We hire out sludge-clearing equipment to water companies and plant operators, for culverts, settling tanks and ponds that cannot be drained.
We need a tracked dredging robot, driven from the bank, that loosens the sludge on the bed and pumps it ashore.

1. 60 a year, at no more than EUR 45,000 each without bank station and hoses.
2. It works under 30 m of water (IP68), in sludge with gravel, wire and broken concrete.
3. With the slurry hose off, it passes an opening 1,000 mm wide and 800 mm high, in any position of its moving parts.
4. It weighs no more than 420 kg. Our lifting frame has four hooks that pull straight up; allow twice the weight.
5. It loosens a strip at least 600 mm wide, with 300 N m of steady cutter torque either way, down to 100 mm below its tracks. The cutter lifts 200 mm clear of the bed.
6. It pumps 180 m3/h at low lift, reaches 20 m of lift at reduced flow, and passes 38 mm stones. Our hoses take a 4 inch type A cam-lock adaptor.
7. It travels at 12 m/min, and climbs and turns on a 15 degree concrete ramp against 1 kN of hose drag.
8. It runs from our bank station through 50 m of tether: oil at 16 MPa in two circuits, 84 and 35 L/min, with a drain line; 48 V DC, 10 A; RS-485; a video pair; water at 10 bar.
9. If the tether snags, its hoses and cable must not carry the pull.
10. The operator sees only a picture: give a view ahead, and light ahead and behind. If the supply fails, all motion stops and nothing drops.
11. Our yard replaces worn cutter, track and pump parts, and clears blockages, with hand tools and a hoist. Bearings and seals come from the trade.

The designer's answer:

**What the ramp, the opening and the depth ask**

I start with the ramp, because it sizes the drive. I take 480 kg, which is where my first weights land. On 15 degrees, 4.7 kN of weight gives 1.2 kN down the slope. Hose drag adds 1.0 kN, and I allow a fifth of the load on the tracks, 0.9 kN, for rolling: 1.6 kN a track. Turning on the spot with a grip of 0.5 adds 0.5 x 4.7 x 0.975 / 4 / 0.59 = 1.0 kN on the driving side. The sprocket has twelve teeth at 65 mm pitch, so its radius is 126 mm and it needs about 320 N m. At 10 MPa a 250 cm3 orbital motor gives 350 N m; a 200 cm3 one would give 280 and fall short. The larger has under a tenth to spare on these guesses, but for a short turn the 15.2 MPa I expect at the valves gives it up to about 530, less what valve and hoses take. At 20 r/min the track runs 20 x 0.78 = 15.6 m/min.

A planetary reducer with a brake would hold better on the ramp, but the price leaves no room for two. The sprocket hub sits directly on the motor's shaft, on tapered rollers good for 12 kN across it. Closed valve ports hold the robot, so it can creep on a slope.

The tracks are hinged steel shoes. A rubber belt cut by wire is replaced whole; a shoe comes out with its pin. A caged spring holds each idler forward with 26 mm x 233 N/mm = 6.1 kN, above the 2 x 350 / 0.126 = 5.6 kN that rated torque puts on it in reverse. A stall puts 8.9 on it and pushes it back, but at its stop the spring holds 41 x 233 N = 9.6 kN. A grease adjuster behind the spring sets the track without changing that preload.

The hull could hang between the tracks, but the two travel motors, about 200 mm long each, fill most of the 486 mm between the frames. It goes above them, with its floor at 335 mm and its lid bolts at 590. The camera tops out at about 632.

I put the valves in the hull. Ashore, four services would need eight lines, plus three for the pump: eleven in the tether. Aboard, five oil lines do. The price is a dry hull at 30 m, where 0.3 MPa on the lid's opening is 0.3 x 374 x 680 = 76 kN. The walls are 5 mm S355, with six rails on the floor, nine posts, and two ribs under the 8 mm lid. A valve that opens outward at 0.3 bar covers a burst hose, and a probe reports a leak.

**Cutter and pump on one lifting head**

A welded auger flight is scrap once it wears. I use six discs on a 65 mm tube, with 24 bent blades of 450 HB steel on M8 bolts. They sweep about 700 mm. A motor in line with the rotor would be simplest, but its 168 mm would stick out beyond the hood at bed level, where no blade clears the way for it. So the motor sits above the rotor, inside the hood's width, and a 16B chain runs down a narrow case. Overall width is then about 904 mm. A stall of 450 N m on the 61 mm sprocket radius pulls 7.4 kN; the chain breaks at 60. The case is filled with grease, so depth does not load it, and a jack screw tensions the chain from outside.

A pump on the chassis would need a suction hose of about 100 mm bore that flexes through 35 degrees at each lift. I stand the pump on the head instead, over a rigid duct whose sides are the lift arms. Its deck is the duct's lid: four bolts free it with the pump, to clear a blockage.

The impeller is 168 mm across. At 2,500 r/min its tips run at 22 m/s, and 22² / (2 x 9.81) is about 25 m of head; at 150 mm it would be under 20. A 32 cm3 motor on 84 L/min gives that speed and 68 N m, of which I estimate 60 at 200 m3/h. Stones meet a grate with 40 mm holes first. The vanes behind it are 44 mm high and about 43 apart, so a 38 mm stone that enters can leave.

Two cylinders, 40 mm bore and 22 mm rod, lift by retracting. At 16 MPa each pulls 16 x 877 = 14.0 kN, on an arm of 226 to 245 mm over the travel: at least 6,300 N m. I estimate the head at 145 kg; with 30 kg of filled hose, all taken at the cutter's 0.615 m, it needs 1,060. The rest is for a head stuck in settled sludge. A counterbalance valve set to 18 MPa locks the oil on both sides, so brackets and lugs must bear 15.8 kN a cylinder pulling and 22.6 pushing. The pins then press 22,600 / (2 x 10 x 20) = 57 MPa on the cheeks, which S355 bears; the welds and the hull's wall behind them have yet to be worked out. A torn hose would still drop the head, so each rod-side port needs a burst valve. It lifts the hose's end off the port, and a new run for the hoses there has to be worked out.

**How sixty a year are made**

At this volume nothing pays for a press tool. Frames, hull and head are laser-cut plate, folded or rolled and welded, mostly S355. Pin holes are reamed in line after welding. Edges that a hand meets are broken, and welded edges stay square. An aluminium hull would save weight, but it would need its own welding and bolted joints to every steel bracket, and the price decides for steel. Only the volute, the bearing housing and the impeller are sand-cast: the first two in iron, the impeller in 42CrMo4, hardened. Motors, valves, flange bearings, the pins' bushes, face seals, chain, lamps and camera are bought.

**Tether, oil and current**

An 8 mm wire rope takes the tether's pull on a post of a swivelling arm; the lines are lashed to it with slack. Both tracks at rated torque pull 5.6 kN, at a stall 8.9, and the rope breaks at 36. The arm swings 45 degrees to the left and 40 to the right.

The full 162 W draw 3.9 A. Through 1.75 ohm of cable that leaves 48 - 6.8 = 41 V, where a warm coil needs 31. Cutter and tracks take 20 + 6 + 6 = 32 L/min of the 35. The lift wants 8 more, so it slows something when all run at full speed.

Assembly follows the welds. Rollers, idlers and motors go into the undercarriage; the hull is bolted on from below and fitted out through its lid. The rotor goes into the hood and its drive shaft in from the case's side, so it also comes out that way. The cylinders join head and hull, the pump is bolted onto the duct, and the hoses, tracks and lid come last.

**Against the brief**

- Price: not costed; quotes for the bought parts and the welding have to be added up before release. Direct-drive motors, cut plate and trade bearings serve it.
- 30 m: to be tested. I estimate 0.39 MPa on the pump motor's shaft seal, which is good for 0.5.
- Opening: met, at about 904 mm wide and at most about 750 high, from the blades to the camera with the head right down.
- Mass: missed. I estimate 480 kg against 420, even with windows in the pedestal and hollow crossbeams. At least 60 kg must come out, plus whatever the parts still to be added below weigh: an aluminium hull has to be costed after all, then lighter frames. The four eyes are sized for 2.3 kN each, about twice the weight if they share it equally. The head's weight loads the front pair more; if that pair took it all, each eye would see 4.7 kN and still only 29 MPa beside its hole.
- Cutter: met in soft sludge, with about 700 mm of strip and 350 N m rated either way. It reaches about 110 mm below the tracks and lifts about 255 clear. The hood's ends and the chain case go down with it and are not cut free, so full depth is for soft sludge only. Gravel and broken concrete need wear-steel shares ahead of them, to be tested. Wire can wind round the rotor, and a trial must show whether reversing the cutter throws it off. The tracks are 760 mm over all, so their outer edges run on uncut bed.
- Pump: 38 mm stones and the coupling are met by size; 180 m3/h and 20 m are to be tested.
- Travel: speed met at 15.6 m/min. Climbing the ramp straight has the torque, but out of the water it also needs a grip of (1.22 + 1.0) / 4.55 = 0.49, to be tested on wet concrete. Under water it is missed: hull and steel displace about 160 litres, so the 320 kg left on the tracks need (0.81 + 1.0) / 3.03 = 0.60, above the 0.5 I reckon with, and more once mass comes out. The shoes need rubber pads bolted on, to be tested on the same concrete. Turning on the spot on the ramp is missed even out of the water: the driving track would push 1.1 + 1.0 = 2.1 kN on 2.3 kN of load, a grip of 0.9. May it turn at the ramp's ends instead?
- Station: met on voltage, data, video and water, and on the flow for digging while driving, with the lift's shortfall above. The oil pressure left after 50 m of tether is to be tested.
- Snagged tether: met, by the rope, which breaks at four times the tracks' stall pull.
- Picture and light: met with the head low, by a camera and lamp forward and a lamp aft. With the head right up the cutter's motor would rise into the line of a camera on the right, so the camera stands on the left. There it looks out level over the head: its lens is at 598 mm, and what is raised in front of it reaches about 567. The front lamp stands on the right, and how much light gets past the motor is to be tested. Even from the left the raised hood hides the bed ahead, so the operator must lower the head to see it. Is that enough for you? If not, the hood needs a second camera, switched onto the same video pair. Stopping is missed in part. If the 48 V fails, every valve centres and the counterbalance valve holds the head, but the pump has no valve aboard and runs until the station cuts its oil, and the tracks can creep on a slope. The pump's supply needs a valve that opens to the return without current, and each travel motor a spring-applied brake that closes without it. Both are still to be priced, and it must be checked that two brakes fit in the 486 - 2 x 200 = 86 mm between the motors.
- Yard work: met for blades, shoes, sprockets, impeller and wear plate, and for clearing the duct. The pins' bronze bushes are a stock size, 20 x 23 x 25 mm, that a draw bolt seats. The pump's bearings need a press, so they come in a spare housing, already on its shaft. Missed for the wheels' bushes, which are turned to drawing instead of bought, and need a press too. Their heads reach through the seals and take the side thrust, and how a stock size can do that has to be worked out.

Some hose runs are compromises. With the arm 45 degrees to the right three hoses would bend at 60 to 61 mm, and their limit is 60, so that stop comes at 40. The bends that are left there are to be measured, and the supplier must confirm the limit. The water hose rubs behind a lifting eye, so it wears a nylon spiral there, which the yard renews. A level recovery haul to the left lies against the tether's loops, so a steel hoop must keep its rope off; where it can stand clear of them as the arm swings has to be worked out. The fitting sizes of bought units still need checking against their suppliers' drawings.

The model below doesn't yet have the burst valves, the lighter hull and frames, the shares, the shoes' pads, the valve in the pump's supply, the travel brakes, the wheels' stock bushes or the hoop, and all of them hold up its release.

design.py (build123d, millimetres) builds the pieces and their assembly, and ends with product, the parts list, where each made piece names the folder of its shop programs. Part 1 of 6:

FILE: design.py
"""Tracked dredging robot: a hydraulic crawler with a lifting cutter head and a slurry pump.

x points to the robot's left, y to its rear, z up; y = 0 is the front face of the body.
"""

from functools import cache
from itertools import pairwise
from math import acos, atan2, cos, degrees, dist, hypot, radians, sin, sqrt, tan

from build123d import *


# Materials
S235, S355, C45, CRMO = "mild steel S235", "structural steel S355", "steel C45", "alloy steel 42CrMo4"
WEAR, STAINLESS, IRON, SHAFTING = "wear steel 450 HB", "stainless steel 304", "cast iron", "hardened shaft steel"

# Threads: major diameter, pitch
M3, M4, M5, M6, M8 = (3, 0.5), (4, 0.7), (5, 0.8), (6, 1), (8, 1.25)
M10, M12, M16 = (10, 1.5), (12, 1.75), (16, 2)
M10F, M14F, M16F, M20F, M24F, M44F = (10, 1), (14, 1.5), (16, 1.5), (20, 1.5), (24, 1.5), (44, 1.5)
G12, G34, G4 = (20.955, 1.814), (26.441, 1.814), (113.03, 2.309)  # ISO 228 pipe threads
CLEAR = {3: 3.4, 4: 4.5, 5: 5.5, 6: 6.6, 8: 9, 10: 11, 12: 13.5, 16: 17.5}
PLUG_HOLE = 15  # in the sheet behind an M14 plug's boss
M12_WASHER = (13, 24, 2.5)  # ISO 7089
EDGE_BREAK = 0.3  # on the plates' cut edges that a hand meets

# Tracks
TRACK_X, TRACK_WIDTH = 295, 170
SHOE_PITCH, SPROCKET_TEETH, STRAIGHT_SHOES = 65, 12, 15
KNUCKLE_R, GROUSER = 9, 17
TRACK_R = SHOE_PITCH / 2 / sin(radians(180 / SPROCKET_TEETH))
AXLE_Z, IDLER_Y = TRACK_R + GROUSER, -151
SPROCKET_Y = IDLER_Y + STRAIGHT_SHOES * SHOE_PITCH
WHEEL_T, TOOTH_TIP_R, WHEEL_PILOT, WHEEL_BOLT_R = 15, 135, 60, 41
WHEEL_BORE, AXLE_D, AXLE_THREAD = 26, 20, 22
HUB_D, HUB_FLANGE_D, HUB_FLANGE_T = 56, 108, 12
ROLLER_R, ROLLER_HALF, WAIST_R, WAIST_HALF = 42, 45, 21, 20
ROLLER_YS, ROLLER_Z = (165, 355, 545), GROUSER + KNUCKLE_R + ROLLER_R
WHEEL_SEAL, SPACER_D, SPACER_BACK, LABYRINTH = (32, 48, 14), 54, 7, 1  # metal face seal: bore, seat and fitted length
BUSH_SHANK, BUSH_HEAD_D, WHEEL_PLAY, WHEEL_FLOAT = 12, 30, 0.08, 0.2

# Track frames
FRAME_HALF, FRAME_T, FRAME_Y, FRAME_Z = 47, 5, (-185, 640), (48, 205)
BULKHEAD_T, BULKHEAD_YS, BULKHEAD_Z, FRAME_TOP_T = 10, (350, 630), 114, 4
MUD_ARCH, ARCH_LEAD, HAND_HOLES = (130, 45), 95, {(445, 150): (140, 60), (222, 150): (96, 56)}
WINDOW_AT, WINDOW = (318, 170), (62, 42)
GUARD_T, GUARD_Y, GUARD_Z, GUARD_LIP, GUARD_SCREW = 2, (-200, 605), (50, 212), 25, (-175, 108)
DRIVE_PLATE_T, DRIVE_PLATE_HALF, DRIVE_GUSSET, DRIVE_GUSSET_T = 12, 57, (64, 165), 4
TIE_BEAM, TIE_WALL, TIE_BEHIND = (30, 50), 3, 75
BEAM, BEAM_WALL, BEAM_YS, BEAM_Z, VENT_D = 60, 3, (130, 560), 150, 6
PAD, PAD_T, PAD_X, PAD_BOLTS, PAD_DOWEL = (44, 110), 8, 172, ((-8, -43), (-8, 43)), (-8, 0)
DOWEL, DOWEL_PLAY = (8, 16), 0.2  # ISO 2338
FORK_T, FORK_HALF, FORK_H, FORK_L, FORK_BACK_T = 8, 38, 50, 145, 15
AXLE_FLATS, AXLE_TENON, SLOT_PLAY, KEEPER, KEEPER_AHEAD = 16, 7.5, 0.3, (4, 45), 12.3
RECOIL, TAKE_UP, LET_BACK, TIE_ROD_L = 15, 35, 10, 180  # the take-up is over half a shoe
# 233 N/mm: 6.1 kN as fitted and 9.6 kN on the stop; in reverse the idler takes 5.6 kN at rated torque and 8.9 kN at a stall
SPRING_D, SPRING_WIRE, SPRING_COILS, SPRING_FITTED, SPRING_FREE = 68, 13, 7.5, 170, 196
SEAT_T, SEAT_PILOT, CUP_BORE, CUP_FLOOR, CUP_WALL = 6, 8, 34, 34, 8
ADJUSTER_D, ADJUSTER_BORE, ADJUSTER_L, PLUNGER_D, PLUNGER_SPIGOT, NIPPLE_RISE = 42, 30, 125, 22, 4, 30
SPRING_Y = IDLER_Y + FORK_L + SEAT_T
FRAME_IN, GUARD_X = TRACK_X - FRAME_HALF - FRAME_T, TRACK_X + FRAME_HALF + FRAME_T + GUARD_T

# Orbital motors: SAE A spigot and bolt circle, 32 mm shaft with a DIN 6885 key
ORBIT_SPIGOT, ORBIT_BOLT_R, ORBIT_SHAFT, ORBIT_KEY = 82.5, 53.2, 32, (10, 8)
ORBIT_REGISTER, KEYWAY_DEPTH, ORBIT_SHOULDER, ORBIT_END = 82.6, 3.3, 16, 68
ORBIT_L, ORBIT_TOP, ORBIT_FLANGE_T, TIE_BOLT, PAD_HOLES = 168, 46, 16, (33, 32), ((-22, 106), (20, 146))
AUGER_PORTS, AUGER_ELBOW_TURN, ORBIT_SPOT = ((16, 122), (-16, 140)), 20, (27, 1.5)
TRAVEL_PORTS, TRAVEL_NOSE = ((0, 144), (0, 178)), 32  # the travel motors are longer by their tapered roller bearings
HUB_BACK = TRACK_X - WHEEL_T / 2 - FRAME_IN - ORBIT_SHOULDER
HUB_NOSE = ORBIT_END + 2 - ORBIT_SHOULDER - HUB_BACK

# Body; dry inside, and braced for 30 m of water
BODY_T, FLOOR_T, BODY_HALF, BODY_L = 5, 4, 337, 862
FLOOR_Z, EAVES_Z, NECK_Z, RIM_Z, SLOPE = 335, 462, 545, 568, 30
SLOPE_L = (NECK_Z - EAVES_Z) / sin(radians(SLOPE))
INSET = SLOPE_L * cos(radians(SLOPE))
LID, LID_Y, LID_T, LID_OPENING = (480, 780), 501, 8, (374, 680)
GASKET_T, GASKET_FITTED = 3, 2.5
LID_BOLTS, LID_EDGE = (6, 9), 18
EYE_YS, EYE_Z, EYE_R, EYE_T = (50, 525), 498, 22, 8
REAR_EYE, REAR_EYE_T, REAR_EYE_ROOT = (BODY_L + 62, 582), 15, (492, 556)
EYE_PAD = (64, 78, 8)
BRACKET_X, BRACKET_Z, BRACKET, BRACKET_T = 330, 522, (74, 95, 24), 3
BRACKET_YS, STIRRUP_AT = (205, 715), (33, 63)
STIRRUP_T, STIRRUP_W, STIRRUP_H, LIGHT_D, CAMERA_POST = 3, 25, 46, 62, (20, 7, 30)
PEDESTAL_X, PEDESTAL_FRONT, PEDESTAL_REAR, PEDESTAL_T, FOOT_T = 180, 10, 620, 8, 12
PEDESTAL_WINDOWS = {(80, 268): (60, 70), (240, 268): (190, 90), (450, 268): (190, 90), (615, 281): (80, 64)}
PEDESTAL_Z = BEAM_Z + BEAM / 2 + PAD_T + FOOT_T
RAIL, RAIL_BOLT, PLAIN_RAIL_YS = (380, 30, 15), (120, 34), (130, 510)
POST, POST_YS, LID_RIB, LID_RIB_YS = (8, 40), (170, 430, 610), (360, 12, 40), (480, 660)
WEB_T, WEB_FOOT, WEB_REACH = 8, 30, 48
RAIL_Z = FLOOR_Z + FLOOR_T + RAIL[2]

# Fittings in the body's walls: across, and up the wall or slope (along the floor)
FRONT_PORTS = ((-120, 375), (-168, 375), (80, 430), (-80, 430))
SLOPE_PORTS, SLOPE_LARGE_PORT = ((185, 85),), (-205, 50)
SLOPE_GLANDS = ((140, 138), (-140, 138))
FLOOR_PORTS, FLOOR_LARGE_PORTS = ((118, 590), (155, 550), (-118, 590), (-155, 550)), ((135, 235), (-135, 235))
REAR_PORTS = {(230, 385): 20, (-280, 458): 55, (290, 385): 20, (-295, 400): 55, (-235, 400): 55}  # and how far each elbow leans in
REAR_GLAND, TETHER_SOCKET, RELIEF_AT, FLOOR_DRAIN = (305, 450), (-115, 515), (70, 535), (35, 790)

# Valves and electrics
MANIFOLD, MANIFOLD_Y, STATIONS = (284, 90, 88), 330, (75, 25, -25, -75)
VALVE_BOLTS = ((-15.5, -20.25), (-16.25, 20.25), (16.25, 20.25), (15.5, -20.25))  # ISO 4401-03
VALVE_P, VALVE_T, VALVE_A, VALVE_B = (10.4, 1.25), (-10.4, 1.25), (0, -7.55), (0, 9.95)  # ISO 4401-03
VALVE_GRIP, SANDWICH_H, WORK_PORT_DEPTH, P_DEPTH, T_DEPTH, FEED_TILT = 40, 40, 18, 65, 37, 10
GALLERY_D, PORT_D, WORK_PORT_D, PORT_THREAD, VALVE_THREAD = 12, 6, 8, 15, 12
CASE_BOX, CASE_BOX_Y, BOX_POST, BOX_GLAND_XS, BOX_GLAND_Z = (200, 120, 65), 690, (92, 52), (54, 18, -18, -54), 20
BOARD, BOARD_SCREW_HOLE, BOARD_Z = (160, 88, 1.6), 3.2, 12
BOARD_POSTS = [(x, y) for x in (-74, 0, 74) for y in (-38, 38)]

# Pins: every pivot is two 10 mm cheeks round one bushed eye
PIN_D, PIN_PLAY, PIN_FLATS, CHEEK_T, CHEEK_GAP, CHEEK_R = 20, 0.12, 30, 10, 30, 25
BUSH_D, BUSH_L, BOSS_L, BOSS_D = 23, 25, 28, 44
PIN_GRIP = CHEEK_GAP + 2 * CHEEK_T

# Head; u runs rearward and v upward from the auger's axis, square to the hood
PIVOT, ARM_X, LIFT_RANGE = (-30, 245), 165, (-10, 25)
AUGER, HEAD_TILT = (-628, 101), 8
HOOD_X, HOOD_T, HOOD_R, HOOD_FRONT, HOOD_CENTRE, HOOD_WRAP = (-392, 426), 4, 122, -70, 30, 132
INTAKE_HALF, INTAKE_ANGLES = 150, (72, 124)
STONE, GRATE_T, GRATE_HOLE, GRATE_PITCH, GRATE_HOLES = 38, 10, 40, 50, (6, 2)  # the pump is 42 clear all through
RIB_CLEAR_R, RIB_ANGLES = 117, (-40, 78)
HOOD_GUSSET = (90, 25)  # its depth at the lift arm and at the case plate
END_T, FLANGE_BOLT, FLANGE_T, FLANGE_BEARING_L = 8, 46, 16, 44.4  # UCF207
CASE_HALF, CASE_V, CASE_R, CASE_DEPTH, COVER_T, COVER_SCREW = 110, (-80, 320), 28, 50, 3, 106
STRAP_W, STRAP_T, STRAP_LAP = 36, 2, 10
CASE_GASKET, CASE_GASKET_FITTED, CASE_RIM, CASE_PLUGS = (9, 3), 2.4, 2, ((72, 296), (72, -58))
COVER_LUG, LUG_FOOT, LUG_SCREW, LUG_THREAD, SEAL_WASHER = (26, 12), 15, 9, 12, (6.7, 11, 1)
# The chain pulls 5.7 kN at rated torque and 7.4 kN at a stall; it breaks at 60 kN, and its joints bear 27 MPa
CHAIN_PITCH, CHAIN_TEETH, CHAIN_STRAIGHT = 25.4, 15, 8.5  # ISO 606 16B-1
CHAIN_ROLLER, CHAIN_WIDTHS, CHAIN_PLATE, TOOTH_W, CHAIN_CLIP = 15.88, (17.02, 36.1), 21, 16.2, 5.4  # ISO 606 16B-1
MOTOR_V = CHAIN_STRAIGHT * CHAIN_PITCH
MOTOR_PLATE, MOTOR_PLATE_BOLT, CHAIN_TAKE_UP, CHAIN_HUB_D = (172, 148, 15), (68, 48), 16, 54
CHAIN_LET_DOWN, PLATE_STUD_L, JACK_AT, JACK_L = 4, 42, (11, 20), 50  # the jack screw: from the case plate, and u
DECK_Z, DECK_T, DUCT_T, DUCT_REAR, DUCT_SLOPE = 172, 6, 4, -50, 10
DECK_PLAY, DECK_OPENING, DECK_BOLT_X, DECK_BOLT_YS, LEDGE = 1, 210, 149, (-368, -75), (20, 10)
DUCT_HALF, DECK_FOOT = ARM_X - CHEEK_T / 2, DECK_Z - DECK_T
CASE_X = HOOD_X[0] - END_T
CHAIN_X = CASE_X - 22  # the chain runs 4 off the plate, and the clip of its connecting link 4.5 off the cover

# Auger
TUBE_D, TUBE_WALL, TUBE_X, JOURNAL = 65, 4, (-315, 365), 35
AUGER_PLAY, WELD_ROOM = 2, 5.5  # beside each bearing, and round the tube for the discs' 4 mm fillets
DISC_R, DISC_T, DISC_X, DISC_PITCH, DISC_ANGLES = 61, 6, -290, 118, (250, 146) * 3
BLADE_T, BLADE_BOLT_R, BLADE_BOLT_ANGLES, BLADE_KNEE, BLADE_TIP, BLADE_BEND = 5, 49, (80, -10), 72, 62, 52
BLADE_FRONT, BLADE_LAND, BLADE_BEVEL = 27, 1, 30
DRIVE_SHAFT_X, CROSS_PIN_X, CROSS_PIN_D = (-445, -298), -330, 12

# Spray bar
BAR_AT, BAR_D, BAR_WALL, BAR_X = (-126, 142), 20, 3, (-450, 348)
NOZZLE_XS, NOZZLE_DIP = (-380, -149, 82, 313), 35
CLAMP_X, CLAMP_U, CLAMP = 242, -104, (30, 80, 20)  # DIN 3015-3 twin clamp

# Lift cylinders; s runs along the cylinder from its rear pin
CYLINDER_X, REAR_PIN, FRONT_PIN = 263, (-60, 488), (-490, 322)
CYLINDER_L = dist(REAR_PIN, FRONT_PIN)
BORE, BARREL_D, ROD_D, BARREL_S, PORT_S, PORT_FLAT = 40, 52, 22, (38, 246), (54, 218), 23.5
EYE_FOOT, CYLINDER_EYE_T, SLEEVE_L, ROD_L, PISTON_L, GLAND_L = 30, 28, 53, 198, 24, 20
PORT_SEAT, PORT_BOSS_D, PORT_BOSS_H, GLAND_D, SPANNER_HOLE, SLEEVE_D = 24, 22, 14, 60, 6, 30
SLEEVE_S = CYLINDER_L - EYE_FOOT - SLEEVE_L
BANJO_TURNS = (37, 20)  # forward from straight inboard: piston side, rod side
TEE_AT, TEE_RISE = (62, -338, 357), 20

# Pump; heights in the volute count from its parting
PUMP_Y, VOLUTE_Z, VOLUTE_WALL = -203, 230, 10
SCROLL = ((164, 140), (177, 40), (187, -56))  # the spiral's outer arcs, clockwise: radius, and the angle at which it ends
PASSAGE, PASSAGE_W, PASSAGE_R, TONGUE_R = (-33, 29), 86, 20, 6  # floor and roof; the floor is level with the wear plate
THROAT_L, SOCKET_R, SOCKET_TOP = 214, 66, 60
RISER_LANDS, RISER_STEP, RISER_DEPTH = (113, 110), 18, 28
VOLUTE_FOOT, VOLUTE_SEAT, FOOT_R, WEAR_SPIGOT, HOUSING_SPIGOT = -54, 54, 133, 230, 180
FOOT_BOLT_R, EYE_D, WEAR_T = 124, 110, (4, 25)
HOUSING_R, HOUSING_BOLT_R, HOUSING_BOSS_R, COLUMN_R, HOUSING_H, HEAD_SQUARE = 122, 112, 16, 48, 148, 112
PISTON_MOTOR_SPIGOT, PISTON_MOTOR_BOLT_R, PISTON_MOTOR_SHAFT = 100, 62.5, 25  # ISO 3019-2
MOTOR_KNEE, MOTOR_BEND, MOTOR_PORT_S = 38, 40, 117
# The lower bearing takes 1.2 kN of thrust and 1.1 kN across for over 18,000 h
LOWER_BEARING, UPPER_BEARING, BEARING_ZS, SEAL_Z, SEAL_L = (35, 72, 27), (45, 75, 16), (34, 122), 14, 28.5  # 3207, 6009-2RS
# At 2500 r/min the tips run at 22 m/s for 25 m of head; 200 m3/h of slurry take 60 of the motor's 68 N m
IMPELLER_R, VANES, VANE_H, SHROUD_T, IMPELLER_BORE, IMPELLER_HUB = 84, 3, 44, 8, 28, (34, 71.5)
VANE_LINE = ((44, 0), (59, 40), (76, 74))  # radius and angle; 43 clear between vanes
BACK_VANES, BACK_VANE = 6, (8, 6)  # they ease the thrust and throw grit off the seal
SHAFT_D, PUMP_KEY, MOTOR_KEYWAY = 51, 8, 36
RISER_D, RISER_BORE, RISER_H = 120, 96, 72
HOUSING_Z, IMPELLER_Z = VOLUTE_Z + VOLUTE_SEAT, DECK_Z + WEAR_T[1] + 1

# Tether arm
SWIVEL, SWIVEL_Z, SWIVEL_POSE, SWIVEL_SWING = 43, 444, 23, (45, 40)  # the swing to the left and to the right, where the hoses bend more tightly
SWIVEL_L, KEEL_T, TONGUE_L = 100, 8, 110
SWIVEL_FOOT, SWIVEL_GRIP = BOSS_L / 2 - SWIVEL_L, PIN_GRIP + SWIVEL_L - BOSS_L
TETHER_ARM, TETHER_ARM_T, TETHER_START, TETHER_FLOOR, CAP_BOLTS = (110, 350, 70), 4, 45, 160, (240, 298)
ARM_DIP, ARM_RAMP = 36, (115, 165)  # the sides are cut down where the hoses sweep in
BUNDLE_D, BUNDLE_DIP, SLEEVE_LEAD, APRON_R, APRON_WRAP = 62, 15, 80, 80, 45
ROPE_D, ROPE_POST, ROPE_POST_Y, THIMBLE = 8, (20, 26), 80, (24, 86, 15)  # the hard eye: radius, length and thickness

X, Y, Z = Vector(1, 0, 0), Vector(0, 1, 0), Vector(0, 0, 1)
ON_FLOOR = (Align.CENTER, Align.CENTER, Align.MIN)
HANGING = (Align.CENTER, Align.CENTER, Align.MAX)


# ---------------------------------------------------------------- sketching aids


def polar(radius, angle, centre=(0, 0)):
    return centre[0] + radius * cos(radians(angle)), centre[1] + radius * sin(radians(angle))


def ring_of(radius, count, start=0):
    return [polar(radius, start + k * 360 / count) for k in range(count)]


def corners_of(x, y):
    return [(x, y), (-x, y), (-x, -y), (x, -y)]


def place(at, z=Z, x=None):
    """A frame at a point, with its z and x directions."""
    return Plane(origin=at, z_dir=z, x_dir=x).location


def ease(corners):
    """Rounds (x, y, r) and chamfers (x, y, -c) the corners of the open sketch."""
    for x, y, size in (c for c in corners if len(c) == 3):
        corner = vertices().sort_by_distance((x, y, 0))[0]
        fillet(corner, size) if size > 0 else chamfer(corner, -size)


def outline(*corners):
    with BuildSketch() as sketch:
        Polygon(*[c[:2] for c in corners], align=None)
        ease(corners)
    return sketch.sketch


def profile(*corners):
    """Half a turned section through (radius, z) corners."""
    return Plane.XZ * outline(*corners)


def ear(radius, *corners):
    """An outline that leaves a circle round the origin, runs anticlockwise through the corners and returns."""
    leave, meet = (degrees(atan2(y, x) + way * acos(radius / hypot(x, y))) for (x, y, *_), way in ((corners[0], -1), (corners[-1], 1)))
    with BuildSketch() as sketch:
        with BuildLine():
            Polyline(polar(radius, leave), *[c[:2] for c in corners], polar(radius, meet))
            CenterArc((0, 0), radius, meet, (leave - meet) % 360)
        make_face()
        ease(corners)
    return sketch.sketch


def holes(d, *centres):
    """Round holes in the open sketch."""
    with Locations(*centres):
        Circle(d / 2, mode=Mode.SUBTRACT)


def bore(d, depth, *places):
    """Flat-bottomed or through holes, down from each place."""
    with Locations(*places):
        Cylinder(d / 2, depth, align=HANGING, mode=Mode.SUBTRACT)


def drill(d, depth, *places):
    """Blind holes that end in the drill's point."""
    point = d / 2 / tan(radians(59))
    bore(d, depth, *places)
    with Locations(*places), Locations((0, 0, -depth)):
        Cone(0, d / 2, point, align=HANGING, mode=Mode.SUBTRACT)


def tap(thread, depth, *places):
    """Blind tapped holes, drilled two pitches deeper than the thread."""
    d, pitch = thread
    drill(round(d - pitch, 1), depth + 2 * pitch, *places)
    bore(d, depth, *places)


def countersink(d, *places):
    """Through holes for ISO 10642 screws."""
    with Locations(*places):
        CounterSinkHole(CLEAR[d] / 2, head_d(d) / 2, counter_sink_angle=90)


def head_d(d):
    """What an ISO 10642 head needs."""
    return round(2.24 * d + 0.05, 1)


def hexagon(flats, z0, z1):
    """A hexagon with both rims chamfered."""
    corner, rim = flats / sqrt(3), flats * 0.06
    with BuildPart() as part:
        with BuildSketch(Plane.XY.offset(z0)):
            RegularPolygon(corner, 6)
        extrude(amount=z1 - z0)
        revolve(profile((0, z0), (flats / 2 - 0.05, z0), (corner + 0.1, z0 + rim), (corner + 0.1, z1 - rim), (flats / 2 - 0.05, z1), (0, z1)), Axis.Z, mode=Mode.INTERSECT)
    return part.part


def keyway(width, reach, z0, z1):
    """A keyway toward +x in the bore of the open part."""
    with Locations((reach / 2, 0, z0)):
        Box(reach, width, z1 - z0, align=ON_FLOOR, mode=Mode.SUBTRACT)


def key_shape(width, floor, top, z0, z1, mode=Mode.ADD):
    """A round-ended key, or its seat, on the +x side of the open shaft."""
    with BuildSketch(Plane.YZ.offset(floor), mode=Mode.PRIVATE) as slot:
        with Locations((0, (z0 + z1) / 2)):
            SlotOverall(z1 - z0, width, rotation=90)
    extrude(slot.sketch, top - floor, mode=mode)


def flat_pattern(t, r, legs, angles):
    """Lays a bent section flat. Legs are measured between the sharp corners of the underside.
    Gives where each leg begins in the blank and where the last ends, and each bend's start, end, angle and radius."""
    k = 0.38 if r <= t else 0.43 if r <= 3 * t else 0.5
    marks, bends = [0], []
    for leg, angle in zip(legs, angles):
        setback = (r + t * (angle > 0)) * tan(radians(abs(angle)) / 2)
        start = marks[-1] + leg - setback
        end = start + radians(abs(angle)) * (r + k * t)
        bends.append((start, end, angle, r))
        marks.append(end - setback)
    return [*marks, marks[-1] + legs[-1]], bends


def band(blank, y0, y1):
    with BuildSketch() as strip:
        add(blank)
        with Locations((0, (y0 + y1) / 2)):
            Rectangle(4000, y1 - y0, mode=Mode.INTERSECT)
    return strip.faces()


def fold(blank, t, bends):
    """The blank, t thick, folded along lines parallel to x; positive angles fold up."""
    frame, done, walls = Location(), -2000, []
    for start, end, angle, r in bends:
        walls += [frame * Solid.extrude(face, Z * t) for face in band(blank, done, start)]
        centre = Vector(0, start, r + t if angle > 0 else -r)
        axis, rate = Axis(centre, X if angle > 0 else -X), abs(angle) / (end - start)
        steps = sorted({round(v.Y, 6) for v in blank.vertices() if start + 0.01 < v.Y < end - 0.01})
        for a, b in pairwise([start, *steps, end]):
            for box in (face.bounding_box() for face in band(blank, a + 0.001, b - 0.001)):
                section = Face.make_rect(box.size.X, t, Plane((box.center().X, start, t / 2), X, Y))
                walls.append(frame * Solid.revolve(section.rotate(axis, (a - start) * rate), (b - a) * rate, axis))
        frame, done = frame * Pos(centre) * Rot(angle, 0, 0) * Pos(0, -end, -centre.Z), end
    if blank.bounding_box().max.Y > done + 0.01:
        walls += [frame * Solid.extrude(face, Z * t) for face in band(blank, done, 2000)]
    return walls[0].fuse(*walls[1:], tol=1e-4).clean()


def other_hand(blank):
    with BuildSketch() as sketch:
        add(blank)
        mirror(about=Plane.YZ, mode=Mode.REPLACE)
    return sketch.sketch


def chain_pins(pitch, teeth, straight):
    """The pins of a chain round two equal wheels, one at the origin and one so many pitches along +x, anticlockwise."""
    radius, length, links = pitch / 2 / sin(radians(180 / teeth)), straight * pitch, int(straight)
    wrap = [polar(radius, 90 - k * 360 / teeth, (length, 0)) for k in range((teeth + 1) // 2, 0, -1)]
    half = [(wrap[0][0] * k / links, (wrap[0][1] + radius) * k / links - radius) for k in range(links)] + wrap
    return half + [(length - x, -y) for x, y in half]


def toothed(teeth, pitch_r, seat_r, tip_r, flare):
    """A sprocket's outline: round seats on the pitch circle, with flanks that flare out to the tips."""
    foot = polar(seat_r, 90 + flare, (pitch_r, 0))
    mouth = polar(tip_r - pitch_r + 2 * seat_r, flare, foot)
    with BuildSketch() as gap:
        with BuildLine():
            Polyline(foot, mouth, (mouth[0], -mouth[1]), (foot[0], -foot[1]))
            ThreePointArc((foot[0], -foot[1]), (pitch_r - seat_r, 0), foot)
        make_face()
    with BuildSketch() as wheel:
        Circle(tip_r)
        with PolarLocations(0, teeth):
            add(gap.sketch, mode=Mode.SUBTRACT)
    return wheel.sketch


# ---------------------------------------------------------------- undercarriage

WHEEL_BOLTS = ring_of(WHEEL_BOLT_R, 6, 30)


def make_frame_side():
    (y0, y1), (z0, z1) = FRAME_Y, FRAME_Z
    with BuildPart() as part:
        with BuildSketch():
            add(outline((y0, z0, 55), (y1, z0), (y1, z1), (y0, z1, 12)))
            holes(CLEAR[10], *[(y, ROLLER_Z) for y in ROLLER_YS])
            holes(M6[0], GUARD_SCREW)
            with Locations(WINDOW_AT):
                RectangleRounded(*WINDOW, 4, mode=Mode.SUBTRACT)
            with Locations(*[(y - ARCH_LEAD, z0) for y in ROLLER_YS]):
                RectangleRounded(MUD_ARCH[0], 2 * MUD_ARCH[1], 30, mode=Mode.SUBTRACT)  # mud leaves between the rollers
            for centre, size in HAND_HOLES.items():
                with Locations(centre):
                    RectangleRounded(*size, 20, mode=Mode.SUBTRACT)  # for the adjuster's bolt, and to flush the spring
        extrude(amount=FRAME_T)
    return part.part


def make_frame_top():
    with BuildPart() as part:  # begins behind the idler
        with BuildSketch():
            Rectangle(2 * FRAME_HALF, FRAME_Y[1] + 20, align=(Align.CENTER, Align.MAX))
        extrude(amount=FRAME_TOP_T)
    return part.part


def make_frame_bulkhead():
    top = FRAME_Z[1] - FRAME_TOP_T - AXLE_Z
    with BuildPart() as part:  # carries the track adjuster; the second closes the frame
        with BuildSketch():
            add(outline((-FRAME_HALF, BULKHEAD_Z - AXLE_Z), (FRAME_HALF, BULKHEAD_Z - AXLE_Z), (FRAME_HALF, top), (-FRAME_HALF, top)))
            holes(CLEAR[16], (0, 0))
        extrude(amount=BULKHEAD_T)
    return part.part


def make_fork_guide():
    front, stop, slot = -20, FORK_L + LET_BACK + RECOIL + 2, FORK_H / 2 + 0.8
    with BuildPart() as part:
        with BuildSketch():
            add(outline((front, -42, 3), (stop + 25, -42, 6), (stop + 25, 42, 6), (front, 42, 3), (front, slot, -4), (stop, slot), (stop, -slot), (front, -slot, -4)))
        extrude(amount=FORK_T)
    return part.part


def make_drive_plate():
    root, tail, half = FRAME_Y[1] - SPROCKET_Y, TIE_BEHIND + TIE_BEAM[0] / 2 + 6, DRIVE_PLATE_HALF
    edge = [(root, -half), (50, -half - 14, 40), (tail, -TIE_BEAM[1] / 2 - 5, 8)]
    with BuildPart() as part:  # butts on the frame's end; gussets brace its root, and the tie beam props its tail
        with BuildSketch():
            add(outline(*edge, *[(y, -z, *more) for y, z, *more in reversed(edge)]))
            holes(ORBIT_REGISTER, (0, 0))
            holes(CLEAR[12], *ring_of(ORBIT_BOLT_R, 4, 45))
        extrude(amount=DRIVE_PLATE_T)
    return part.part


def make_drive_gusset():
    across, along = DRIVE_GUSSET
    with BuildPart() as part:  # next to the rear crossbeam's top or bottom wall
        with BuildSketch():
            add(outline((0, 0, -7), (across, 0), (across, 8), (8, along), (0, along)))
        extrude(amount=DRIVE_GUSSET_T / 2, both=True)
    return part.part


def beam(size, wall):
    """A hollow section that spans between the track frames."""
    with BuildPart() as part:
        with BuildSketch():
            RectangleRounded(*size, 2 * wall)
            RectangleRounded(size[0] - 2 * wall, size[1] - 2 * wall, wall, mode=Mode.SUBTRACT)
        extrude(amount=FRAME_IN, both=True)
        bore(VENT_D, 2 * wall, place((0, -size[1] / 2, 0), -Y))  # vent and drain
    return part.part


def make_tie_beam():
    return beam(TIE_BEAM, TIE_WALL)


def make_crossbeam():
    return beam((BEAM, BEAM), BEAM_WALL)


def make_body_pad():
    with BuildPart() as part:  # its bolts go in from below, beside the crossbeam
        with BuildSketch():
            RectangleRounded(*PAD, 6)
            holes(CLEAR[10], *PAD_BOLTS)
            holes(DOWEL[0], PAD_DOWEL)
        extrude(amount=PAD_T)
    return part.part


GUARD_MARKS, GUARD_BENDS = flat_pattern(GUARD_T, GUARD_T, (GUARD_Z[1] - GUARD_Z[0], GUARD_LIP), (90,))


def blank_guard():
    (y0, y1), z0 = GUARD_Y, GUARD_Z[0]
    with BuildSketch() as blank:
        add(outline((y0, 0, 60), (y1, 0, 6), (y1, GUARD_MARKS[-1], 4), (y0, GUARD_MARKS[-1], 4)))
        holes(CLEAR[10], *[(y, ROLLER_Z - z0) for y in ROLLER_YS])
        holes(CLEAR[6], (GUARD_SCREW[0], GUARD_SCREW[1] - z0))
        with Locations((WINDOW_AT[0], WINDOW_AT[1] - z0)):
            RectangleRounded(*WINDOW, 4, mode=Mode.SUBTRACT)
    return blank.sketch


def make_right_guard():
    with BuildPart() as part:
        add(fold(blank_guard(), GUARD_T, GUARD_BENDS))
    return part.part


def make_left_guard():
    with BuildPart() as part:
        add(make_right_guard())
        mirror(about=Plane.YZ, mode=Mode.REPLACE)
    return part.part


def wheel_holes(lightening):
    holes(WHEEL_PILOT, (0, 0))
    holes(CLEAR[10], *WHEEL_BOLTS)
    holes(lightening, *ring_of(82, 8))


def make_track_sprocket():
    with BuildPart() as part:
        with BuildSketch():
            add(toothed(SPROCKET_TEETH, TRACK_R, KNUCKLE_R + 0.2, TOOTH_TIP_R, 28))
            wheel_holes(40)
        extrude(amount=WHEEL_T)
    return part.part


def make_idler_disc():
    with BuildPart() as part:
        with BuildSketch():
            Circle(round(TRACK_R - KNUCKLE_R - 0.1, 1))
            wheel_holes(46)
        extrude(amount=WHEEL_T)
    return part.part


def make_sprocket_hub():
    bore_r, body_r, flange_r, pilot_r = ORBIT_SHAFT / 2, HUB_D / 2, HUB_FLANGE_D / 2, WHEEL_PILOT / 2 - 0.03
    with BuildPart() as part:
        revolve(profile((bore_r, -HUB_BACK, -1), (body_r, -HUB_BACK, -1), (body_r, -HUB_FLANGE_T), (flange_r, -HUB_FLANGE_T, -1), (flange_r, 0, -1),
                        (pilot_r, 0), (pilot_r, WHEEL_T, -1), (body_r, WHEEL_T), (body_r, HUB_NOSE, -1), (bore_r, HUB_NOSE, -1)), Axis.Z)
        keyway(ORBIT_KEY[0], bore_r + KEYWAY_DEPTH, -HUB_BACK, HUB_NOSE)
        bore(M10[0], HUB_FLANGE_T, *WHEEL_BOLTS)
    return part.part


def make_end_washer():
    with BuildPart() as part:
        with BuildSketch():
            Circle(24)
            holes(CLEAR[8], (0, 0))
        extrude(amount=5)
    return part.part


# Rollers and idlers are filled with gear oil, and turn on bronze bushes between two metal face seals
SEAL_SEAT = WHEEL_SEAL[2] / 2 - LABYRINTH / 2


def seal_floor(cheek):
    """Where seal and bush stand in a wheel that runs between cheeks so far from its middle."""
    return cheek - SPACER_BACK - WHEEL_SEAL[2]


def wheel_bore(cheek, *mouth):
    """A wheel's inside from +z to -z: at each end its mouth, and the seats of seal and bush."""
    seat_r, floor = WHEEL_SEAL[1] / 2, seal_floor(cheek)
    one_end = [*mouth, (seat_r, floor + SEAL_SEAT, -0.5), (seat_r, floor), (WHEEL_BORE / 2, floor, -0.5)]
    return one_end + [(r, -z, *more) for r, z, *more in reversed(one_end)]


def oil_hole(radius):
    return place((radius, 0, 0), X)


def make_roller():
    shroud = SPACER_D / 2 + 2 * LABYRINTH
    with BuildPart() as part:  # the waist clears the track's guide horns, and the rims shroud the seals
        revolve(profile((ROLLER_R, -ROLLER_HALF, -1.5), (ROLLER_R, -WAIST_HALF), (WAIST_R, -WAIST_HALF), (WAIST_R, WAIST_HALF), (ROLLER_R, WAIST_HALF), (ROLLER_R, ROLLER_HALF, -1.5),
                        *wheel_bore(FRAME_HALF, (shroud, ROLLER_HALF, -1), (shroud, seal_floor(FRAME_HALF) + SEAL_SEAT))), Axis.Z)
        bore(M10F[0], WAIST_R, oil_hole(WAIST_R))
    return part.part


IDLER_HALF = seal_floor(FORK_HALF) + SEAL_SEAT


def make_idler_hub():
    body_r, flange_r, pilot_r, seat = HUB_D / 2, HUB_FLANGE_D / 2, WHEEL_PILOT / 2 - 0.03, -WHEEL_T / 2
    with BuildPart() as part:
        revolve(profile((body_r, -IDLER_HALF, -1), (body_r, seat - HUB_FLANGE_T), (flange_r, seat - HUB_FLANGE_T, -1), (flange_r, seat, -1), (pilot_r, seat),
                        (pilot_r, -seat, -1), (body_r, -seat), (body_r, IDLER_HALF, -1), *wheel_bore(FORK_HALF)), Axis.Z)
        bore(M10[0], HUB_FLANGE_T, *[(x, y, seat) for x, y in WHEEL_BOLTS])
        bore(M10F[0], WHEEL_PILOT / 2, oil_hole(WHEEL_PILOT / 2))
    return part.part


def make_roller_axle():
    with BuildPart() as part:  # a dead axle of ground bar, bolted between the frame's sides
        revolve(profile((0, -FRAME_HALF), (AXLE_D / 2, -FRAME_HALF, -1), (AXLE_D / 2, FRAME_HALF, -1), (0, FRAME_HALF)), Axis.Z)
        tap(M10, AXLE_THREAD, Pos(0, 0, FRAME_HALF), place((0, 0, -FRAME_HALF), -Z))
    return part.part


def make_idler_axle():
    half = FORK_HALF + AXLE_TENON
    with BuildPart() as part:  # the track presses its flatted ends into the fork's slots, with 46 MPa at 9.6 kN
        revolve(profile((0, -half), (AXLE_D / 2, -half, -1), (AXLE_D / 2, half, -1), (0, half)), Axis.Z)
        with Locations(*[(0, y, z) for y, z in corners_of((AXLE_FLATS + AXLE_D) / 2, half)]):
            Box(AXLE_D, AXLE_D, 2 * AXLE_TENON, mode=Mode.SUBTRACT)
    return part.part


def make_wheel_bush():
    inner, outer, head, top = (AXLE_D + WHEEL_PLAY) / 2, WHEEL_BORE / 2 + 0.025, BUSH_HEAD_D / 2, WHEEL_SEAL[2] - WHEEL_FLOAT
    with BuildPart() as part:  # its head reaches through the seal and takes the side thrust
        revolve(profile((inner, -BUSH_SHANK, -0.5), (outer, -BUSH_SHANK, -0.6), (outer, 0), (head, 0), (head, top, -0.5), (inner, top, -0.5)), Axis.Z)
    return part.part


def make_seal_spacer():
    inner, seat, outer = AXLE_D / 2 - 0.02, WHEEL_SEAL[1] / 2, SPACER_D / 2
    with BuildPart() as part:  # pressed oil-tight on the axle; it holds the seal's standing ring
        revolve(profile((inner, 0, -0.5), (seat, 0), (seat, -SEAL_SEAT, -0.5), (outer, -SEAL_SEAT, -0.5), (outer, SPACER_BACK, -1), (inner, SPACER_BACK, -0.3)), Axis.Z)
    return part.part


def keeper_holes():
    return [place((-KEEPER_AHEAD, way * FORK_H / 2, FORK_T / 2), Y * way) for way in (1, -1)]


def make_fork_leg():
    half, jaw = FORK_H / 2, (AXLE_FLATS + SLOT_PLAY) / 2
    with BuildSketch() as seat:
        Circle(AXLE_D / 2)
        Rectangle(2 * AXLE_D, 2 * jaw, mode=Mode.INTERSECT)
    with BuildPart() as part:  # a spring pin across the slot keeps the idler in while the track is off
        with BuildSketch():
            add(outline((-half, -half, 8), (FORK_L, -half, -3), (FORK_L, half, -3), (-half, half, 8), (-half, jaw, -3), (0, jaw), (0, -jaw), (-half, -jaw, -3)))
            add(seat.sketch, mode=Mode.SUBTRACT)
        extrude(amount=FORK_T)
        bore(KEEPER[0], half, *keeper_holes())
    return part.part


def make_fork_back():
    with BuildPart() as part:
        with BuildSketch():
            Rectangle(2 * FORK_HALF, FORK_H - 8)
            holes(M16[0], (0, 0))
        extrude(amount=FORK_BACK_T)
    return part.part


SPRING_PILOT_R, ROD_HOLE_R = SPRING_D / 2 - SPRING_WIRE - 0.5, 8.25


def make_spring_seat():
    with BuildPart() as part:
        revolve(profile((ROD_HOLE_R, -SEAT_T, -0.5), (SPRING_D / 2, -SEAT_T, -1), (SPRING_D / 2, 0), (SPRING_PILOT_R, 0), (SPRING_PILOT_R, SEAT_PILOT, -1.5), (ROD_HOLE_R, SEAT_PILOT, -0.5)), Axis.Z)
    return part.part


def make_spring_cup():
    nose = -CUP_FLOOR - CUP_WALL
    with BuildPart() as part:  # the tie rod's nut lies in it and keeps the spring loaded, wherever the adjuster stands
        revolve(profile((ROD_HOLE_R, nose, -0.5), (SPRING_PILOT_R, nose, -1.5), (SPRING_PILOT_R, 0), (SPRING_D / 2, 0), (SPRING_D / 2, CUP_WALL, -1), (CUP_BORE / 2, CUP_WALL, -0.5),
                        (CUP_BORE / 2, -CUP_FLOOR), (ROD_HOLE_R, -CUP_FLOOR)), Axis.Z)
    return part.part


def make_recoil_spring():
    with BuildPart() as part:
        with BuildSketch():
            Circle(SPRING_D / 2)
            holes(SPRING_D - 2 * SPRING_WIRE, (0, 0))
        extrude(amount=SPRING_FITTED)
    return part.part


# ---------------------------------------------------------------- body

WALL_MARKS, WALL_BENDS = flat_pattern(BODY_T, BODY_T, (EAVES_Z - FLOOR_Z, SLOPE_L, RIM_Z - NECK_Z), (90 - SLOPE, SLOPE - 90))


def hip(up):
    """How far in from the wall the inside of the hip lies, at that height of the blank."""
    return (up - WALL_MARKS[1]) * cos(radians(SLOPE)) + BODY_T * sin(radians(SLOPE))


def blank_body_side():
    (a0, a1, *_), (b0, *_), top = *WALL_BENDS, WALL_MARKS[-1]
    with BuildSketch() as blank:  # the bends' reliefs are welded shut with the hips
        add(outline((BODY_T, 0), (BODY_L - BODY_T, 0), (BODY_L - BODY_T, top), (INSET + BODY_T, top), (INSET + BODY_T, b0), (hip(b0 - 6), b0 - 6),
                    (hip(a1), a1), (hip(a1), a0), (BODY_T, a0 - 4)))
    return blank.sketch


def make_right_side():
    with BuildPart() as part:
        add(fold(blank_body_side(), BODY_T, WALL_BENDS))
        chamfer(faces().sort_by(Axis.Z)[0].edges().sort_by(Axis.Y)[0], EDGE_BREAK)  # its other edges are welded
    return part.part


def make_left_side():
    with BuildPart() as part:
        add(make_right_side())
        mirror(about=Plane.YZ, mode=Mode.REPLACE)
    return part.part


def blank_body_front():
    """Seen from inside, so its x runs to the robot's right."""
    (a0, a1, *_), (b0, *_), top = *WALL_BENDS, WALL_MARKS[-1]
    edge = [(BODY_HALF, 0), (BODY_HALF, a0 - 4), (BODY_HALF - hip(a1), a0), (BODY_HALF - hip(a1), a1), (BODY_HALF - hip(b0), b0), (BODY_HALF - hip(b0), top)]
    with BuildSketch() as blank:
        add(outline(*edge, *[(-x, y) for x, y in reversed(edge)]))
        for (d, _), on_wall, on_slope in ((M20F, FRONT_PORTS, SLOPE_PORTS), (M24F, [], [SLOPE_LARGE_PORT]), (M16F, [], SLOPE_GLANDS)):
            holes(d + 0.5, *[(-x, z - FLOOR_Z) for x, z in on_wall], *[(-x, WALL_MARKS[1] + s) for x, s in on_slope])
    return blank.sketch


def make_body_front():
    with BuildPart() as part:
        add(fold(blank_body_front(), BODY_T, WALL_BENDS))
        chamfer(faces().sort_by(Axis.Z)[0].outer_wire().edges().sort_by(Axis.Y)[:3], EDGE_BREAK)  # its other edges are welded
    return part.part


def make_body_rear():
    edge = [(BODY_HALF, FLOOR_Z), (BODY_HALF, EAVES_Z, 2 * BODY_T), (BODY_HALF - INSET, NECK_Z, BODY_T), (BODY_HALF - INSET, RIM_Z)]
    with BuildPart() as part:
        with BuildSketch():
            add(outline(*edge, *[(-x, *more) for x, *more in reversed(edge)]))
            for (d, _), centres in ((M24F, (*REAR_PORTS, RELIEF_AT)), (M16F, (REAR_GLAND, TETHER_SOCKET))):
                holes(d + 0.5, *centres)
        extrude(amount=BODY_T)
    return part.part


def make_body_floor():
    with BuildPart() as part:
        with BuildSketch():
            with Locations((0, BODY_L / 2)):
                Rectangle(2 * (BODY_HALF - BODY_T), BODY_L - 2 * BODY_T)
            holes(M20F[0] + 0.5, *FLOOR_PORTS)
            holes(M24F[0] + 0.5, *FLOOR_LARGE_PORTS)
            holes(PLUG_HOLE, FLOOR_DRAIN)
        extrude(amount=FLOOR_T)
    return part.part


def lid_bolts():
    (across, along), (x, y) = LID_BOLTS, (size / 2 - LID_EDGE for size in LID)
    return [(x * (2 * i / (across - 1) - 1), y * (2 * j / (along - 1) - 1)) for i in range(across) for j in range(along) if i in (0, across - 1) or j in (0, along - 1)]


def lid_plate(t, is_open):
    with BuildPart() as part:
        with BuildSketch():
            RectangleRounded(*LID, 6)
            holes(CLEAR[6], *lid_bolts())
            if is_open:
                RectangleRounded(*LID_OPENING, 15, mode=Mode.SUBTRACT)
        extrude(amount=t)
    return part.part


def make_lid_flange():
    return lid_plate(LID_T, True)


def make_lid_gasket():
    return lid_plate(GASKET_T, True)


def make_lid():
    return lid_plate(LID_T, False)


def make_lid_rib():
    with BuildPart() as part:
        Box(*LID_RIB, align=HANGING)
    return part.part


POST_L = RIM_Z - FLOOR_Z - FLOOR_T


def make_body_post():
    with BuildPart() as part:  # props the neck, or backs the rear wall
        Box(*POST, POST_L, align=ON_FLOOR)
    return part.part


def make_bracket_web():
    foot, fold_z = FLOOR_Z + FLOOR_T, EAVES_Z - BODY_T * tan(radians((90 - SLOPE) / 2))
    top = fold_z + (WEB_REACH - BODY_T) * tan(radians(SLOPE))
    with BuildPart() as part:  # stands behind a cylinder bracket and leads its load into floor, wall and slope, edgewise
        with BuildSketch():
            add(outline((BODY_T, foot, -8), (BODY_T + WEB_FOOT, foot), (WEB_REACH + 12, top - 60, 40), (WEB_REACH, top), (BODY_T, fold_z, -8)))
        extrude(amount=WEB_T)
    return part.part


def make_lifting_eye():
    with BuildPart() as part:
        with BuildSketch():
            add(ear(EYE_R, (-EYE_R, -72, 5), (EYE_R, -72, 5)))
            holes(24, (0, 0))
        extrude(amount=EYE_T)
    return part.part


def make_rear_eye():
    pad, (foot, top) = BODY_L + EYE_PAD[2] - REAR_EYE[0], (z - REAR_EYE[1] for z in REAR_EYE_ROOT)
    with BuildPart() as part:  # the recovery rope runs aft between the hoses' loops; the eye also bears a haul 45 deg to either side
        with BuildSketch():
            add(ear(EYE_R, (-30, top, 8), (pad, top), (pad, foot), (4, -50, 30)))
            holes(24, (0, 0))
        extrude(amount=REAR_EYE_T)
    return part.part


def make_eye_pad():
    with BuildPart() as part:  # spreads a sideways haul over the rear wall
        with BuildSketch():
            RectangleRounded(*EYE_PAD[:2], 12)
        extrude(amount=EYE_PAD[2])
    return part.part

def make_cylinder_bracket():
    wall, eaves = -REAR_PIN[0], EAVES_Z - REAR_PIN[1]
    with BuildPart() as part:
        with BuildSketch():
            add(ear(CHEEK_R, (wall, eaves - 42), (wall, eaves), polar(48, SLOPE, (wall, eaves))))
            holes(PIN_D, (0, 0))
        extrude(amount=CHEEK_T)
    return part.part


def make_pedestal_side():
    (y, z), foot, top = PIVOT, PEDESTAL_Z - PIVOT[1], FLOOR_Z - PIVOT[1]
    with BuildPart() as part:
        with BuildSketch():
            add(ear(CHEEK_R + 3, (PEDESTAL_FRONT - y, foot), (PEDESTAL_REAR - y, foot), (PEDESTAL_REAR - y + 130, top), (-y, top), (-y, 40, 20)))
            holes(PIN_D, (0, 0))
            for centre, size in PEDESTAL_WINDOWS.items():
                with Locations(*from_point(PIVOT, centre)):
                    RectangleRounded(*size, 22, mode=Mode.SUBTRACT)
        extrude(amount=CHEEK_T)
    return part.part


def make_pedestal_front():
    with BuildPart() as part:
        with BuildSketch():
            Rectangle(2 * PEDESTAL_X, FLOOR_Z - PEDESTAL_Z, align=(Align.CENTER, Align.MIN))
            with Locations((0, (FLOOR_Z - PEDESTAL_Z) / 2)):
                SlotOverall(250, 70, mode=Mode.SUBTRACT)  # the pump's supply and drain hoses run through it
        extrude(amount=PEDESTAL_T)
    return part.part


def make_pivot_ear():
    wall = PEDESTAL_FRONT - PIVOT[0]
    with BuildPart() as part:
        with BuildSketch():
            add(ear(CHEEK_R + 3, (wall, -38), (wall, 50)))
            holes(PIN_D, (0, 0))
        extrude(amount=CHEEK_T)
    return part.part


def make_pedestal_foot():
    with BuildPart() as part:
        with BuildSketch():
            RectangleRounded(*PAD, 6)
            holes(M10[0], *PAD_BOLTS)
            holes(DOWEL[0] + DOWEL_PLAY, PAD_DOWEL)
        extrude(amount=FOOT_T)
    return part.part


def make_floor_rail():
    with BuildPart() as part:  # stiffens the floor; two carry the manifold and two the electrics
        Box(*RAIL, align=ON_FLOOR)
        bore(M8[0], RAIL[2], (RAIL_BOLT[0], 0, RAIL[2]), (-RAIL_BOLT[0], 0, RAIL[2]))
    return part.part


BRACKET_MARKS, BRACKET_BENDS = flat_pattern(BRACKET_T, BRACKET_T, (BRACKET[2], BRACKET[1], BRACKET[2]), (90, 90))


def blank_lamp_bracket():
    length, end = BRACKET[0], BRACKET_MARKS[-1]
    foot = (BRACKET_Z - BRACKET[2] - EAVES_Z) / tan(radians(SLOPE)) - (BODY_HALF - BRACKET_X)
    rise = (length - foot) * tan(radians(SLOPE))
    with BuildSketch() as blank:
        add(outline((0, 0, 3), (foot, 0), (length, rise), (length, end - rise), (foot, end), (0, end, 3)))
        holes(CLEAR[6], (STIRRUP_AT[0], BRACKET_MARKS[1] + STIRRUP_AT[1]))
    return blank.sketch


def make_lamp_bracket():
    with BuildPart() as part:
        add(fold(blank_lamp_bracket(), BRACKET_T, BRACKET_BENDS))
    return part.part


STIRRUP_MARKS, STIRRUP_BENDS = flat_pattern(STIRRUP_T, STIRRUP_T, (STIRRUP_H, LIGHT_D + 2 * STIRRUP_T, STIRRUP_H), (90, 90))


def blank_stirrup():
    end = STIRRUP_MARKS[-1]
    with BuildSketch() as blank:
        with Locations((0, end / 2)):
            SlotCenterToCenter(end, STIRRUP_W, rotation=90)
        holes(CLEAR[5], (0, 0), (0, end))
        holes(CLEAR[6], (0, end / 2))
    return blank.sketch


def make_stirrup():
    with BuildPart() as part:
        add(fold(blank_stirrup(), STIRRUP_T, STIRRUP_BENDS))
    return part.part


def make_camera_post():
    with BuildPart() as part:
        with BuildSketch():
            Circle(CAMERA_POST[0] / 2)
            holes(CAMERA_POST[1], (0, 0))
        extrude(amount=CAMERA_POST[2])
    return part.part


def gallery(port, depth, way):
    """Where a feed hole, drilled at a slant from a valve's port, meets its gallery: y, z."""
    return port[1] + way * depth * tan(radians(FEED_TILT)), MANIFOLD[2] - depth


P_GALLERY, T_GALLERY = gallery(VALVE_P, P_DEPTH, -1), gallery(VALVE_T, T_DEPTH, 1)


def make_manifold():
    length, width, top = MANIFOLD
    with BuildPart() as part:  # each face with a port is milled square to its threads, for ISO 1179 seals
        Box(*MANIFOLD, align=ON_FLOOR)
        bore(CLEAR[8], top, *[(x, y, top) for x, y in corners_of(*RAIL_BOLT)])
        for (y, z), port, depth in ((P_GALLERY, VALVE_P, P_DEPTH), (T_GALLERY, VALVE_T, T_DEPTH)):
            bore(GALLERY_D, length, place((length / 2, y, z), X))
            tap(G12, PORT_THREAD, place((length / 2, y, z), X), place((-length / 2, y, z), -X))
            slant = Vector(0, port[1] - y, depth).normalized()
            bore(PORT_D, depth + 4, *[place(Vector(x + port[0], port[1], top) + slant * 2, slant) for x in STATIONS])
        for port, way in ((VALVE_A, -1), (VALVE_B, 1)):
            mouths = [place((x, way * width / 2, top - WORK_PORT_DEPTH), Y * way) for x in STATIONS]
            drill(PORT_D, WORK_PORT_DEPTH, *[(x, port[1], top) for x in STATIONS])
            drill(WORK_PORT_D, width / 2 - abs(port[1]), *mouths)
            tap(G12, PORT_THREAD, *mouths)
        tap(M5, VALVE_THREAD, *[(x + dx, dy, top) for x in STATIONS for dx, dy in VALVE_BOLTS])
    return part.part


def make_valve_board():
    with BuildPart() as part:
        with BuildSketch():
            Rectangle(*BOARD[:2])
            holes(BOARD_SCREW_HOLE, *BOARD_POSTS)
        extrude(amount=BOARD[2])
    return part.part


# ---------------------------------------------------------------- pins and tether arm


def pin(grip):
    r, shoulder, end = (PIN_D - PIN_PLAY) / 2, -grip, -grip - 20
    with BuildPart() as part:
        revolve(profile((0, end), (M16[0] / 2, end, -1.5), (M16[0] / 2, shoulder - 4), (6.5, shoulder - 4), (6.5, shoulder), (r, shoulder, -0.6), (r, 0), (0, 0)), Axis.Z)
        add(hexagon(PIN_FLATS, 0, 12))
    return part.part


def make_pin():
    return pin(PIN_GRIP)


def make_swivel_pin():
    return pin(SWIVEL_GRIP)


def pin_bush():
    inner, outer, half = PIN_D / 2, BUSH_D / 2 + 0.025, BUSH_L / 2
    with BuildPart() as part:  # a stock size, which a draw bolt seats in its eye
        revolve(profile((inner, -half, -0.5), (outer, -half, -0.6), (outer, half, -0.6), (inner, half, -0.5)), Axis.Z)
    return part.part


def boss(low):
    inner, outer, top = BUSH_D / 2, BOSS_D / 2, BOSS_L / 2
    with BuildPart() as part:
        revolve(profile((inner, low, -0.6), (outer, low, -1), (outer, top, -1), (inner, top, -0.6)), Axis.Z)
    return part.part


def make_pivot_boss():
    return boss(-BOSS_L / 2)


def make_swivel_tube():
    return boss(SWIVEL_FOOT)  # a bush at each end takes the moment of a tether that pulls up or down


def make_swivel_ear():
    with BuildPart() as part:
        with BuildSketch():
            add(ear(CHEEK_R, (-32, -SWIVEL), (32, -SWIVEL)))
            holes(PIN_D, (0, 0))
        extrude(amount=CHEEK_T)
    return part.part


def make_tether_tongue():
    half = TETHER_ARM[0] / 2
    left, right = (SWIVEL / sin(radians(swing)) + 4 / tan(radians(swing)) for swing in SWIVEL_SWING)
    with BuildPart() as part:  # its horns stop the swing on the rear wall
        with BuildSketch():
            add(ear(30, (36, -4), (left, 4), (half + 6, TONGUE_L, 10), (-half - 6, TONGUE_L, 10), (-right, 4), (-36, -4)))
            holes(BOSS_D + 0.2, (0, 0))
            holes(ROPE_POST[0] + 0.2, (0, ROPE_POST_Y))
        extrude(amount=CHEEK_T)
    return part.part


ARM_MARKS, ARM_BENDS = flat_pattern(TETHER_ARM_T, TETHER_ARM_T, (TETHER_ARM[2], TETHER_ARM[0], TETHER_ARM[2]), (90, 90))
CAP_T, CAP_DROP, CAP_BOLT_DROP, CAP_END, LIP_NECK, CAP_LIP, LIP_RISE = 3, 36, 15, 14, 14, 18, 25
CAP_MARKS, CAP_BENDS = flat_pattern(CAP_T, CAP_T, (CAP_DROP, TETHER_ARM[0] + 2 * CAP_T, CAP_DROP), (90, 90))
